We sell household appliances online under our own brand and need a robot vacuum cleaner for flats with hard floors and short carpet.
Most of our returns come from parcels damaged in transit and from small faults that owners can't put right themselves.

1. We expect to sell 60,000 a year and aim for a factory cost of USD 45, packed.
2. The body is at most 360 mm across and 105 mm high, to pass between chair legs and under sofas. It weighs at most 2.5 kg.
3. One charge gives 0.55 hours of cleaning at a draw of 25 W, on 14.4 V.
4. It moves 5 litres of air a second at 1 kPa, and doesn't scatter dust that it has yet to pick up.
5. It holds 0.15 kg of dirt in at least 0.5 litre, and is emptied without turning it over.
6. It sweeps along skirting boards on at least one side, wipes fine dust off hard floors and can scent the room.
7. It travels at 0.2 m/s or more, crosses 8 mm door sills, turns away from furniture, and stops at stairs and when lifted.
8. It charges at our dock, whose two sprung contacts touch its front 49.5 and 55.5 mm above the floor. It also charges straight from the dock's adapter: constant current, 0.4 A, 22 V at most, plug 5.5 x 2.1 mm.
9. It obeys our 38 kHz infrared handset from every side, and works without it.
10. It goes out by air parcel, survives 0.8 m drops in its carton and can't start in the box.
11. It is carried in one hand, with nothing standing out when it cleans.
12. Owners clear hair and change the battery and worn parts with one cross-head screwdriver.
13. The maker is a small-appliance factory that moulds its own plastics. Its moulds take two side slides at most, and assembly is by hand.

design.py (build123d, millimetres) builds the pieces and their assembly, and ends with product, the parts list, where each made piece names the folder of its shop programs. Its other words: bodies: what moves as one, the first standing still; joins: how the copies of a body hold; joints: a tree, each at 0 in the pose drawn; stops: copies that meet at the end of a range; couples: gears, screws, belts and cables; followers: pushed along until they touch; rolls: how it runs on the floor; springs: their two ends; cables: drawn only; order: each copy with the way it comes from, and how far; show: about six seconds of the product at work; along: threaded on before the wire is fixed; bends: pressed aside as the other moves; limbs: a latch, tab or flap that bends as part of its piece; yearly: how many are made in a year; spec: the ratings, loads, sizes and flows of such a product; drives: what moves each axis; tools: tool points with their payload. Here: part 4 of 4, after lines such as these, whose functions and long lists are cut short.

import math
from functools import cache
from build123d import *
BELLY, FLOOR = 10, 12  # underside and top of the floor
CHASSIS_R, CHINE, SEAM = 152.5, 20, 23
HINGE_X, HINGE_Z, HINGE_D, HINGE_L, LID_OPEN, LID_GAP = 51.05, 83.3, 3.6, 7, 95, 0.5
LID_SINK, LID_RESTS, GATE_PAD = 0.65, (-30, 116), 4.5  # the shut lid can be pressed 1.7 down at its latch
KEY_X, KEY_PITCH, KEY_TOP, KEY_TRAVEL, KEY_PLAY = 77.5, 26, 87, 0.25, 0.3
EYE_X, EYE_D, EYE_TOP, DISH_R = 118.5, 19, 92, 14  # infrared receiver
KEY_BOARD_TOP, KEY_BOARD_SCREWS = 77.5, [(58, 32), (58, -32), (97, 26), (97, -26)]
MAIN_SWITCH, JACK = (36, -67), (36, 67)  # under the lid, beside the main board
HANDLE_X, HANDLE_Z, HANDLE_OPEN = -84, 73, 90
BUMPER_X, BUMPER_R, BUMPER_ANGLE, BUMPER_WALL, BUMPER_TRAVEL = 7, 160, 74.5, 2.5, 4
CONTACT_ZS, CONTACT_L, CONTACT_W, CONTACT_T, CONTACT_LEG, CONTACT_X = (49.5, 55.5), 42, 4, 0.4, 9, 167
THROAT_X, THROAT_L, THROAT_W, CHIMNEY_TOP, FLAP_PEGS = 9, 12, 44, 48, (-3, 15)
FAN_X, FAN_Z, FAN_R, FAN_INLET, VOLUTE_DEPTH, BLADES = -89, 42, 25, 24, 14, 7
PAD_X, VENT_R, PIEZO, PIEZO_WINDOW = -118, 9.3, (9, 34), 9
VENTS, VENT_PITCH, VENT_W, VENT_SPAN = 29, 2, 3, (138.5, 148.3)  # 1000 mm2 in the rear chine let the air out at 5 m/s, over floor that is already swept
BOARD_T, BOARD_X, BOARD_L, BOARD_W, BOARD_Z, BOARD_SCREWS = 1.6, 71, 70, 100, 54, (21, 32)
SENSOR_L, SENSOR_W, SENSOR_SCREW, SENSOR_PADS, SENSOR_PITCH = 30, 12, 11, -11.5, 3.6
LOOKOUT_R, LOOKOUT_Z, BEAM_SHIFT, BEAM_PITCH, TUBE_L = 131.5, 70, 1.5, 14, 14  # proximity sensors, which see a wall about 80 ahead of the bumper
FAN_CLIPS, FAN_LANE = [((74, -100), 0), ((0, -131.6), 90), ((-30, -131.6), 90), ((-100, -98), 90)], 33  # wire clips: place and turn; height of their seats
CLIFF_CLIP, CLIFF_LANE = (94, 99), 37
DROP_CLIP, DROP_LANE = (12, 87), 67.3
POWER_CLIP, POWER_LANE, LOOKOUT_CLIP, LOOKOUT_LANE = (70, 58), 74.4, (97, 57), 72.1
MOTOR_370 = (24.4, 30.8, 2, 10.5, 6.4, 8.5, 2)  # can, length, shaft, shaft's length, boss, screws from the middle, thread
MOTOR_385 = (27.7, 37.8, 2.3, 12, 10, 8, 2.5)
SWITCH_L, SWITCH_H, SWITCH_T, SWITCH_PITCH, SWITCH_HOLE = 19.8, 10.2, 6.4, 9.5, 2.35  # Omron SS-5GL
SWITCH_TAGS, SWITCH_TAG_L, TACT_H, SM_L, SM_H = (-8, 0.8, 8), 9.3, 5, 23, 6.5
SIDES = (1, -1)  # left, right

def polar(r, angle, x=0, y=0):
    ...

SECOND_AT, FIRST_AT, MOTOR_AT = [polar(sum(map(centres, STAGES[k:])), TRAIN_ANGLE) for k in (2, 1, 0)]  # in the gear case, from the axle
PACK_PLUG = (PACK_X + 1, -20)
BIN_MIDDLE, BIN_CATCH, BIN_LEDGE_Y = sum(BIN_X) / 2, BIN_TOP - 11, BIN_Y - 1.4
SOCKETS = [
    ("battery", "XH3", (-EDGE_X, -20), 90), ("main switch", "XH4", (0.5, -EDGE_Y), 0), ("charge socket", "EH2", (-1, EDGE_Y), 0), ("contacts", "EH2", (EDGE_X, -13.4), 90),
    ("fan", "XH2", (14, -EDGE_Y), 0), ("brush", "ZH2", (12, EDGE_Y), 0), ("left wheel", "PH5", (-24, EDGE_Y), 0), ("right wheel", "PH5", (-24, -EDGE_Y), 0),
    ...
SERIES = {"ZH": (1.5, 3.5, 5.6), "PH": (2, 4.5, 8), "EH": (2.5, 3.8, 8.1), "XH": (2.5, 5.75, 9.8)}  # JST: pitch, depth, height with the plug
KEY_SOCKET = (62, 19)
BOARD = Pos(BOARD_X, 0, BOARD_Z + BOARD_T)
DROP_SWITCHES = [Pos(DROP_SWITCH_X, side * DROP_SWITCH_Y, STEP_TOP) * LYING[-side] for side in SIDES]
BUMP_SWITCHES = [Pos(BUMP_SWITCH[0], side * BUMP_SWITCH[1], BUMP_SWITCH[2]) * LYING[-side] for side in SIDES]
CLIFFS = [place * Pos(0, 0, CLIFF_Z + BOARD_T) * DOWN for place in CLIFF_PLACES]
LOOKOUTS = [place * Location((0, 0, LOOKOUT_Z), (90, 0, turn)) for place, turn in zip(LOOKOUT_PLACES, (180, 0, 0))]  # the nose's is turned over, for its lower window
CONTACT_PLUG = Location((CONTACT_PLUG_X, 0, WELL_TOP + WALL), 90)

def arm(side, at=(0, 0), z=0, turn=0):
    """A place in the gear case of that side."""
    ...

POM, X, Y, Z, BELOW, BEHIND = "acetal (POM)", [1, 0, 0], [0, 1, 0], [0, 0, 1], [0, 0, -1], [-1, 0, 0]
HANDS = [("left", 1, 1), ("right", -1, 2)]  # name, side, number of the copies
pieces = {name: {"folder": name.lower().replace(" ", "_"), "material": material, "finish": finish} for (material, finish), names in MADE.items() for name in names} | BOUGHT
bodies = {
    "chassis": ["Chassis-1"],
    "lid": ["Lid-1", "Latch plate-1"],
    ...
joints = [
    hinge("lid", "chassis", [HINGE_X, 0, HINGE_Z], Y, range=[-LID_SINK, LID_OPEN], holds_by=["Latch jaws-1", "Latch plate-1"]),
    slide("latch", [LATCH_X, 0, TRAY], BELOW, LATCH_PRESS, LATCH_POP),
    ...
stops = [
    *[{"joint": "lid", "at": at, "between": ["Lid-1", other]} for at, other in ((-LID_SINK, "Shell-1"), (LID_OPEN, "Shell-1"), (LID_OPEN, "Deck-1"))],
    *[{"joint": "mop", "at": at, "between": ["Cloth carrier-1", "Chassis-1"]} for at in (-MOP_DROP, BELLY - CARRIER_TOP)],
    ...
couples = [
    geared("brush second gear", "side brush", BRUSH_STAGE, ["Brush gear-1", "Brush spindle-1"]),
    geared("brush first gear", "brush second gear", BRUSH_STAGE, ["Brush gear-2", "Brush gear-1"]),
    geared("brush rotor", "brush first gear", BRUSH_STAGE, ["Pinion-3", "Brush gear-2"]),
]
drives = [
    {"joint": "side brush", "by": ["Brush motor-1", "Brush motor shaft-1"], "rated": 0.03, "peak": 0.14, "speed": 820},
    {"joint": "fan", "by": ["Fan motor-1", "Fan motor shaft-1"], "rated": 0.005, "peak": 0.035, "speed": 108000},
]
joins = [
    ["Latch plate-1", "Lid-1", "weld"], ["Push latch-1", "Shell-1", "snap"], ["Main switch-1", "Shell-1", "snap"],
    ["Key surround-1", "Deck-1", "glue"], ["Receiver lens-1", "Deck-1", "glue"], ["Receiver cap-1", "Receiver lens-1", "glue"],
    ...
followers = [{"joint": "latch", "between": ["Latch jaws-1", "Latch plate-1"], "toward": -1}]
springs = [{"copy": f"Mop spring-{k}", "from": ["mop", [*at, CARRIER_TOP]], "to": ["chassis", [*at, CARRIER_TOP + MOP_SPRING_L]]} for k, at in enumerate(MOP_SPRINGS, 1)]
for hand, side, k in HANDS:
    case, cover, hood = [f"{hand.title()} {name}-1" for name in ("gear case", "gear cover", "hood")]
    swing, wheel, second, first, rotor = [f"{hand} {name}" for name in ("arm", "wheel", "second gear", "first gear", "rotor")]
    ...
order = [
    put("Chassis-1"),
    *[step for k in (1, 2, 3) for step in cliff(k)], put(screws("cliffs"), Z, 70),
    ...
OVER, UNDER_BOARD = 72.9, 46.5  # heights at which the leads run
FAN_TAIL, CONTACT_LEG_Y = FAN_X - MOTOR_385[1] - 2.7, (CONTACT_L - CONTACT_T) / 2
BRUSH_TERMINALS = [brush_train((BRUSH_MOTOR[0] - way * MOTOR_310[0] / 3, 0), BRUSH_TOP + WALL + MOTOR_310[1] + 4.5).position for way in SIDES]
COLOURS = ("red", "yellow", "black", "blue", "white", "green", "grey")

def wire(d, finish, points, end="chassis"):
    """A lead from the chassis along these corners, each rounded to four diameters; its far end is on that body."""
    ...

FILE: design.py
def plug(name, z, pole):
    """Up from a pole of that socket to height z."""
    _, kind, at, turn = next(row for row in SOCKETS if row[0] == name)
    pitch, _, high = SERIES[kind[:2]]
    top = (BOARD * Location((*at, 0), turn) * Pos(pitch * (pole - (int(kind[2:]) - 1) / 2), 0, high)).position
    return [top, (top.X, top.Y, z)]


def pair(name, d, z, way, ends, body="chassis"):
    """A red lead and, under it, a black one along the same way, each to its own terminal."""
    return [wire(d, finish, [*plug(name, z - k * (d + 0.2), k), *[(x, y, h - k * (d + 0.2)) for x, y, h in way], *ends[k]], body) for k, finish in enumerate(("red plastic", "black plastic"))]


def loom(name, z, way, apart, ends, body="chassis"):
    """Thin leads side by side, each this step from the last."""
    steps = [Vector(apart) * (k - (len(ends) - 1) / 2) for k in range(len(ends))]
    return [wire(1.1, f"{colour} plastic", [*plug(name, z + step.Z, k), *[Vector(at) + step for at in way], *ends[k]], body) for k, (step, colour) in enumerate(zip(steps, COLOURS))]


def fan_way(z):
    """Down to the clips: outside the right wheel, between its hood and the towers, and over the exhaust cover."""
    (front, _), (_, outside), _, (_, rear) = [at for at, _ in FAN_CLIPS]
    lane = [(front, -86), (front, -106), (42, outside), (-52, outside), (-68, rear), (-110, rear)]
    return [(85, -56, 71), *[(x, y, z) for x, y in lane], (-124, -50, 42), (FAN_TAIL, -22, 53)]


def power_way(side, z):
    """Through the shell's clip, and over the drop switch's leads."""
    x, y = POWER_CLIP
    return [(x, side * (y - 4), z), (x, side * (y + 7), z)]


def tags(switch):
    """The ends of a microswitch's common and normally closed tags, from right to left."""
    return sorted(((switch * Pos(x, -SWITCH_TAG_L, SWITCH_T / 2)).position for x in SWITCH_TAGS[::2]), key=lambda at: at.Y)


def pads(board, back):
    """Straight into the back of a sensor's board: the diode's supply, the signal, ground."""
    return [[(board * Pos(SENSOR_PADS, n * SENSOR_PITCH, z)).position for z in (-back, 0)] for n in (-1, 0, 1)]


def plug_end(end, pole, reach=0):
    """A pole at one end of the contacts' plug, or a point straight before it."""
    return (CONTACT_PLUG * Pos(end * (SM_L / 2 + reach), 2.5 * pole - 1.25, SM_H / 2)).position

# Rails
#   14.4 V  from the pack through a 2.6 A resettable fuse and the main switch; 1.7 A in use
#   5 V     from the LM78M05 on the main board; 40 mA for controller, keys and Hall sensors, and pulses of 0.3 A for the infrared diodes.
#           The power key switches the regulator on and the controller holds it on; under 12 V it lets go, and the pack then gives some microamperes.
#           The adapter feeds the regulator too, so the controller runs on a flat pack
#   22 V    at most, from a constant-current adapter of 0.4 A at the dock's contacts or the charge socket. While the main switch is on, 560 ohm
#           revive a flat pack with 35 mA; then it takes 0.3 A, until the controller ends the charge by its volts and heat
# Loads and inputs, each on a keyed socket of its own
#   wheel motors   a DRV8870 each, pulsed down to 12 V and limited to 1.5 A; five leads, with the Hall encoder's supply and signal
#   fan, brush     an AO3400A each (5.7 A) with a freewheel diode, the brush pulsed down to 12 V; a pair of leads each. The controller reads a shunt
#                  of each and stops a stalled motor within 2 s; the fan, 4.5 A at stall, also has a resettable fuse of 1.5 A
#   drop switches  controller inputs, which stop all drives when a wheel drops; bump switches likewise; a pair each
#   cliff and lookout sensors   three leads each: the pulsed supply of the diode.
#                  The controller subtracts the dark reading from the lit one; no difference, in glare or with a broken lead too, means a cliff
#   dirt sensor    an analogue input; a pair
#   keys, lamp, infrared receiver   controller pins; seven leads. The power key stops the drives, the main switch cuts their supply
# The leads of the pack's plug, the bumper and the shell are cut 100 longer, so that each is plugged in with its piece held off. All of the shell's
# lie ahead of the bin well and are clipped to the shell, and their slack lies over the main board
cables = [
    *[wire(1.4, finish, [*plug("battery", OVER, k), *[(x, PACK_PLUG[1] + 2.5 * (k - 1), z) for x, z in ((29, OVER), (29, UNDER_BOARD), (PACK_PLUG[0] - SM_L / 2, UNDER_BOARD))]])
      for k, finish in enumerate(("red plastic", "white plastic", "black plastic"))],
    *pair("main switch", 1.4, POWER_LANE - 0.75, power_way(-1, POWER_LANE - 0.75), [
        [(54, MAIN_SWITCH[1] + y, POWER_LANE - 0.75 - 1.6 * k), (46, MAIN_SWITCH[1] + y, 64), (MAIN_SWITCH[0] + 1.4, MAIN_SWITCH[1] + y, 64)] for k, y in enumerate((0, 5))
    ]),
    *pair("charge socket", 1.2, POWER_LANE - 0.65, power_way(1, POWER_LANE - 0.65), [
        [(54, JACK[1] + y, POWER_LANE - 0.65 - 1.4 * k), (46, JACK[1] + y, 66.5), (JACK[0] + 3, JACK[1] + y, 66.5)] for k, y in enumerate((1.3, -1.3))
    ]),
    *pair("fan", 1.4, OVER + 0.8, fan_way(FAN_LANE + 2.35), [[(FAN_TAIL, side * MOTOR_385[0] / 3, z) for z in (52 + side, FAN_Z + 1.3)] for side in SIDES]),
    *pair("brush", 1.1, 70, [], [[(at.X, at.Y, 70 - 1.3 * k), at] for k, at in enumerate(BRUSH_TERMINALS)]),
    *pair("contacts", 1.2, 70, [], [[(x, y, 70 - 1.4 * k), (x, y, plug_end(-1, k).Z), plug_end(-1, k, reach), plug_end(-1, k)] for k, (x, y, reach) in enumerate(((110, -19.5, 8), (112, -17, 5.5)))]),
    *[wire(1.2, finish, [plug_end(1, k), plug_end(1, k, 6 + k), plug_end(1, k, 6 + k) + (0, 0, z - 35), (146, CONTACT_LEG_Y, z), (CONTACT_X - CONTACT_LEG, CONTACT_LEG_Y, z)], "bumper")
      for k, (finish, z) in enumerate(zip(("red plastic", "black plastic"), CONTACT_ZS))],
    *pair("dirt", 1, 70.5, [], [[(31, y, 70.5 - 1.2 * k), (31, y, FLOOR + 1.1), (PIEZO[0] + 3 - 2 * k, y, FLOOR + 1.05)] for k, y in enumerate((PIEZO[1] - 4.8, PIEZO[1] - 3.2))]),
    *loom("keys", 71, [(51, KEY_SOCKET[1], 71), (51, KEY_SOCKET[1], 61), (KEY_SOCKET[0], KEY_SOCKET[1], 61)], (0, 2, 0), [
        [(KEY_SOCKET[0], KEY_SOCKET[1] + 2 * n, KEY_BOARD_TOP - BOARD_T - SERIES["PH"][2])] for n in range(-3, 4)
    ]),
    *loom("front cliff", 71, [(114, -3.5, 71), (134, -8, 37)], (0, 2, 0), pads(CLIFFS[0], 7)),
    *loom("front lookout", LOOKOUT_Z, [(113, -SENSOR_PADS, LOOKOUT_Z)], (0, 1.5, 0), pads(LOOKOUTS[0], 6)),
]
for hand, side, k in HANDS:
    inner, outer = tags(DROP_SWITCHES[k - 1])[::side]
    motor_plug = [arm(side, (MOTOR_AT[0] - side * 1.5 * n, MOTOR_AT[1] + 11), -MOTOR_370[1] - 5.3).position for n in range(-2, 3)]  # like motors, facing opposite ways
    cliff_way = [(110, 31, 71.5), (106, 54, 60), *[(*polar(far, -45, *CLIFF_CLIP), CLIFF_LANE + 2) for far in (10, -8)]]
    drop_y, drop_z = side * DROP_CLIP[1], DROP_LANE + 1.9
    cables += [
        *loom(f"{hand} wheel", 69.5, [(46, side * 58, 69.5)], (0, 3, 1) if side > 0 else (2, 0, 0), [[at + (0, 0, 7), at] for at in motor_plug], f"{hand} arm"),  # the left one has a half twist
        *loom(f"{hand} cliff", 71.5, [(x, side * y, z) for x, y, z in cliff_way], (0, 0, 1.4 * side), pads(CLIFFS[k], 17)),
        *loom(f"{hand} lookout", LOOKOUT_Z, [(LOOKOUT_CLIP[0] + x, side * (LOOKOUT_CLIP[1] + y), LOOKOUT_Z) for x, y in ((-3, -12), (0, -4), (0, 8))], (0, 0, 1.4), pads(LOOKOUTS[k], 8)),
        *pair(f"{hand} bump", 1.1, 69, [], [[(115 + 2 * n, side * 22 + 2 * n - 1, 69 - 1.3 * n), (115 + 2 * n, at.Y, at.Z + 8), (115 + 2 * n, at.Y, at.Z), at] for n, at in enumerate(tags(BUMP_SWITCHES[k - 1]))]),
        *pair(f"{hand} drop", 1.1, drop_z, [(59, side * 72, drop_z), (34, drop_y, drop_z)], [
            [(1, drop_y, drop_z), (1, side * 92, outer.Z), (5, outer.Y, outer.Z), outer], [(5, drop_y, drop_z - 1.3), (5, inner.Y, inner.Z), inner],  # the first passes under the spring
        ]),
    ]

product = {
    "name": "Round robot vacuum cleaner",
    "yearly": 60000,
    "pieces": pieces,
    "bodies": bodies,
    "joins": joins,
    "joints": joints,
    "stops": stops,
    "couples": couples,
    "followers": followers,
    "springs": springs,
    "limbs": [{
        "name": "inlet flap", "of": "Inlet flap-1", "box": [[FLAP_PEGS[0] + 3, -THROAT_W, -1], [THROAT_X + THROAT_L, THROAT_W, 2]],
        "at": [FLAP_PEGS[0] + 3, 0, CHIMNEY_TOP + 0.5], "axis": [0, -1, 0], "range": [0, 60],
    }],
    "bends": [["Latch jaws-1", "Latch plate-1"]],
    "drives": drives,
    "tools": [{"on": "Bin-1", "at": [BIN_MIDDLE, 0, FAN_Z], "payload_kg": 0.15}],
    "rolls": {"along": X, "wheels": [["left wheel", "Tyre-1"], ["right wheel", "Tyre-2"], ["caster roller", "Caster roller-1"]]},
    "cables": cables,
    "order": order,
    "show": [
        {"move": {"power key": KEY_TRAVEL}, "seconds": 0.2},
        {"move": {"power key": 0, "roll": 300, "side brush": -1080, "fan": 3600}, "seconds": 2.2, "steady": True},
        {"move": {"bumper": BUMPER_TRAVEL}, "seconds": 0.2},
        {"move": {"bumper": 0, "roll": 150, "side brush": -1440, "fan": 5400}, "seconds": 1, "steady": True},
        {"move": {"lid": -LID_SINK}, "seconds": 0.2},
        {"move": {"lid": LID_OPEN}, "seconds": 0.9},
        {"move": {"lid": 0}, "seconds": 0.8},
        {"move": {"handle": HANDLE_OPEN}, "seconds": 0.6},
        {"move": {"handle": 0}, "seconds": 0.5},
    ],
    "spec": {
        "size": [320, None, EYE_TOP],
        "grams": 2000,
        "volts": 14.4,
        "watts": 25,
        "run_hours": 0.55,
        "flows": [{"of": "air", "bar": 0.01, "in": [THROAT_X, 0, BELLY - 1], "out": [-sum(VENT_SPAN) / 2, 0, (BELLY + CHINE) / 2], "open": {"inlet flap": 60}}],
    },
}
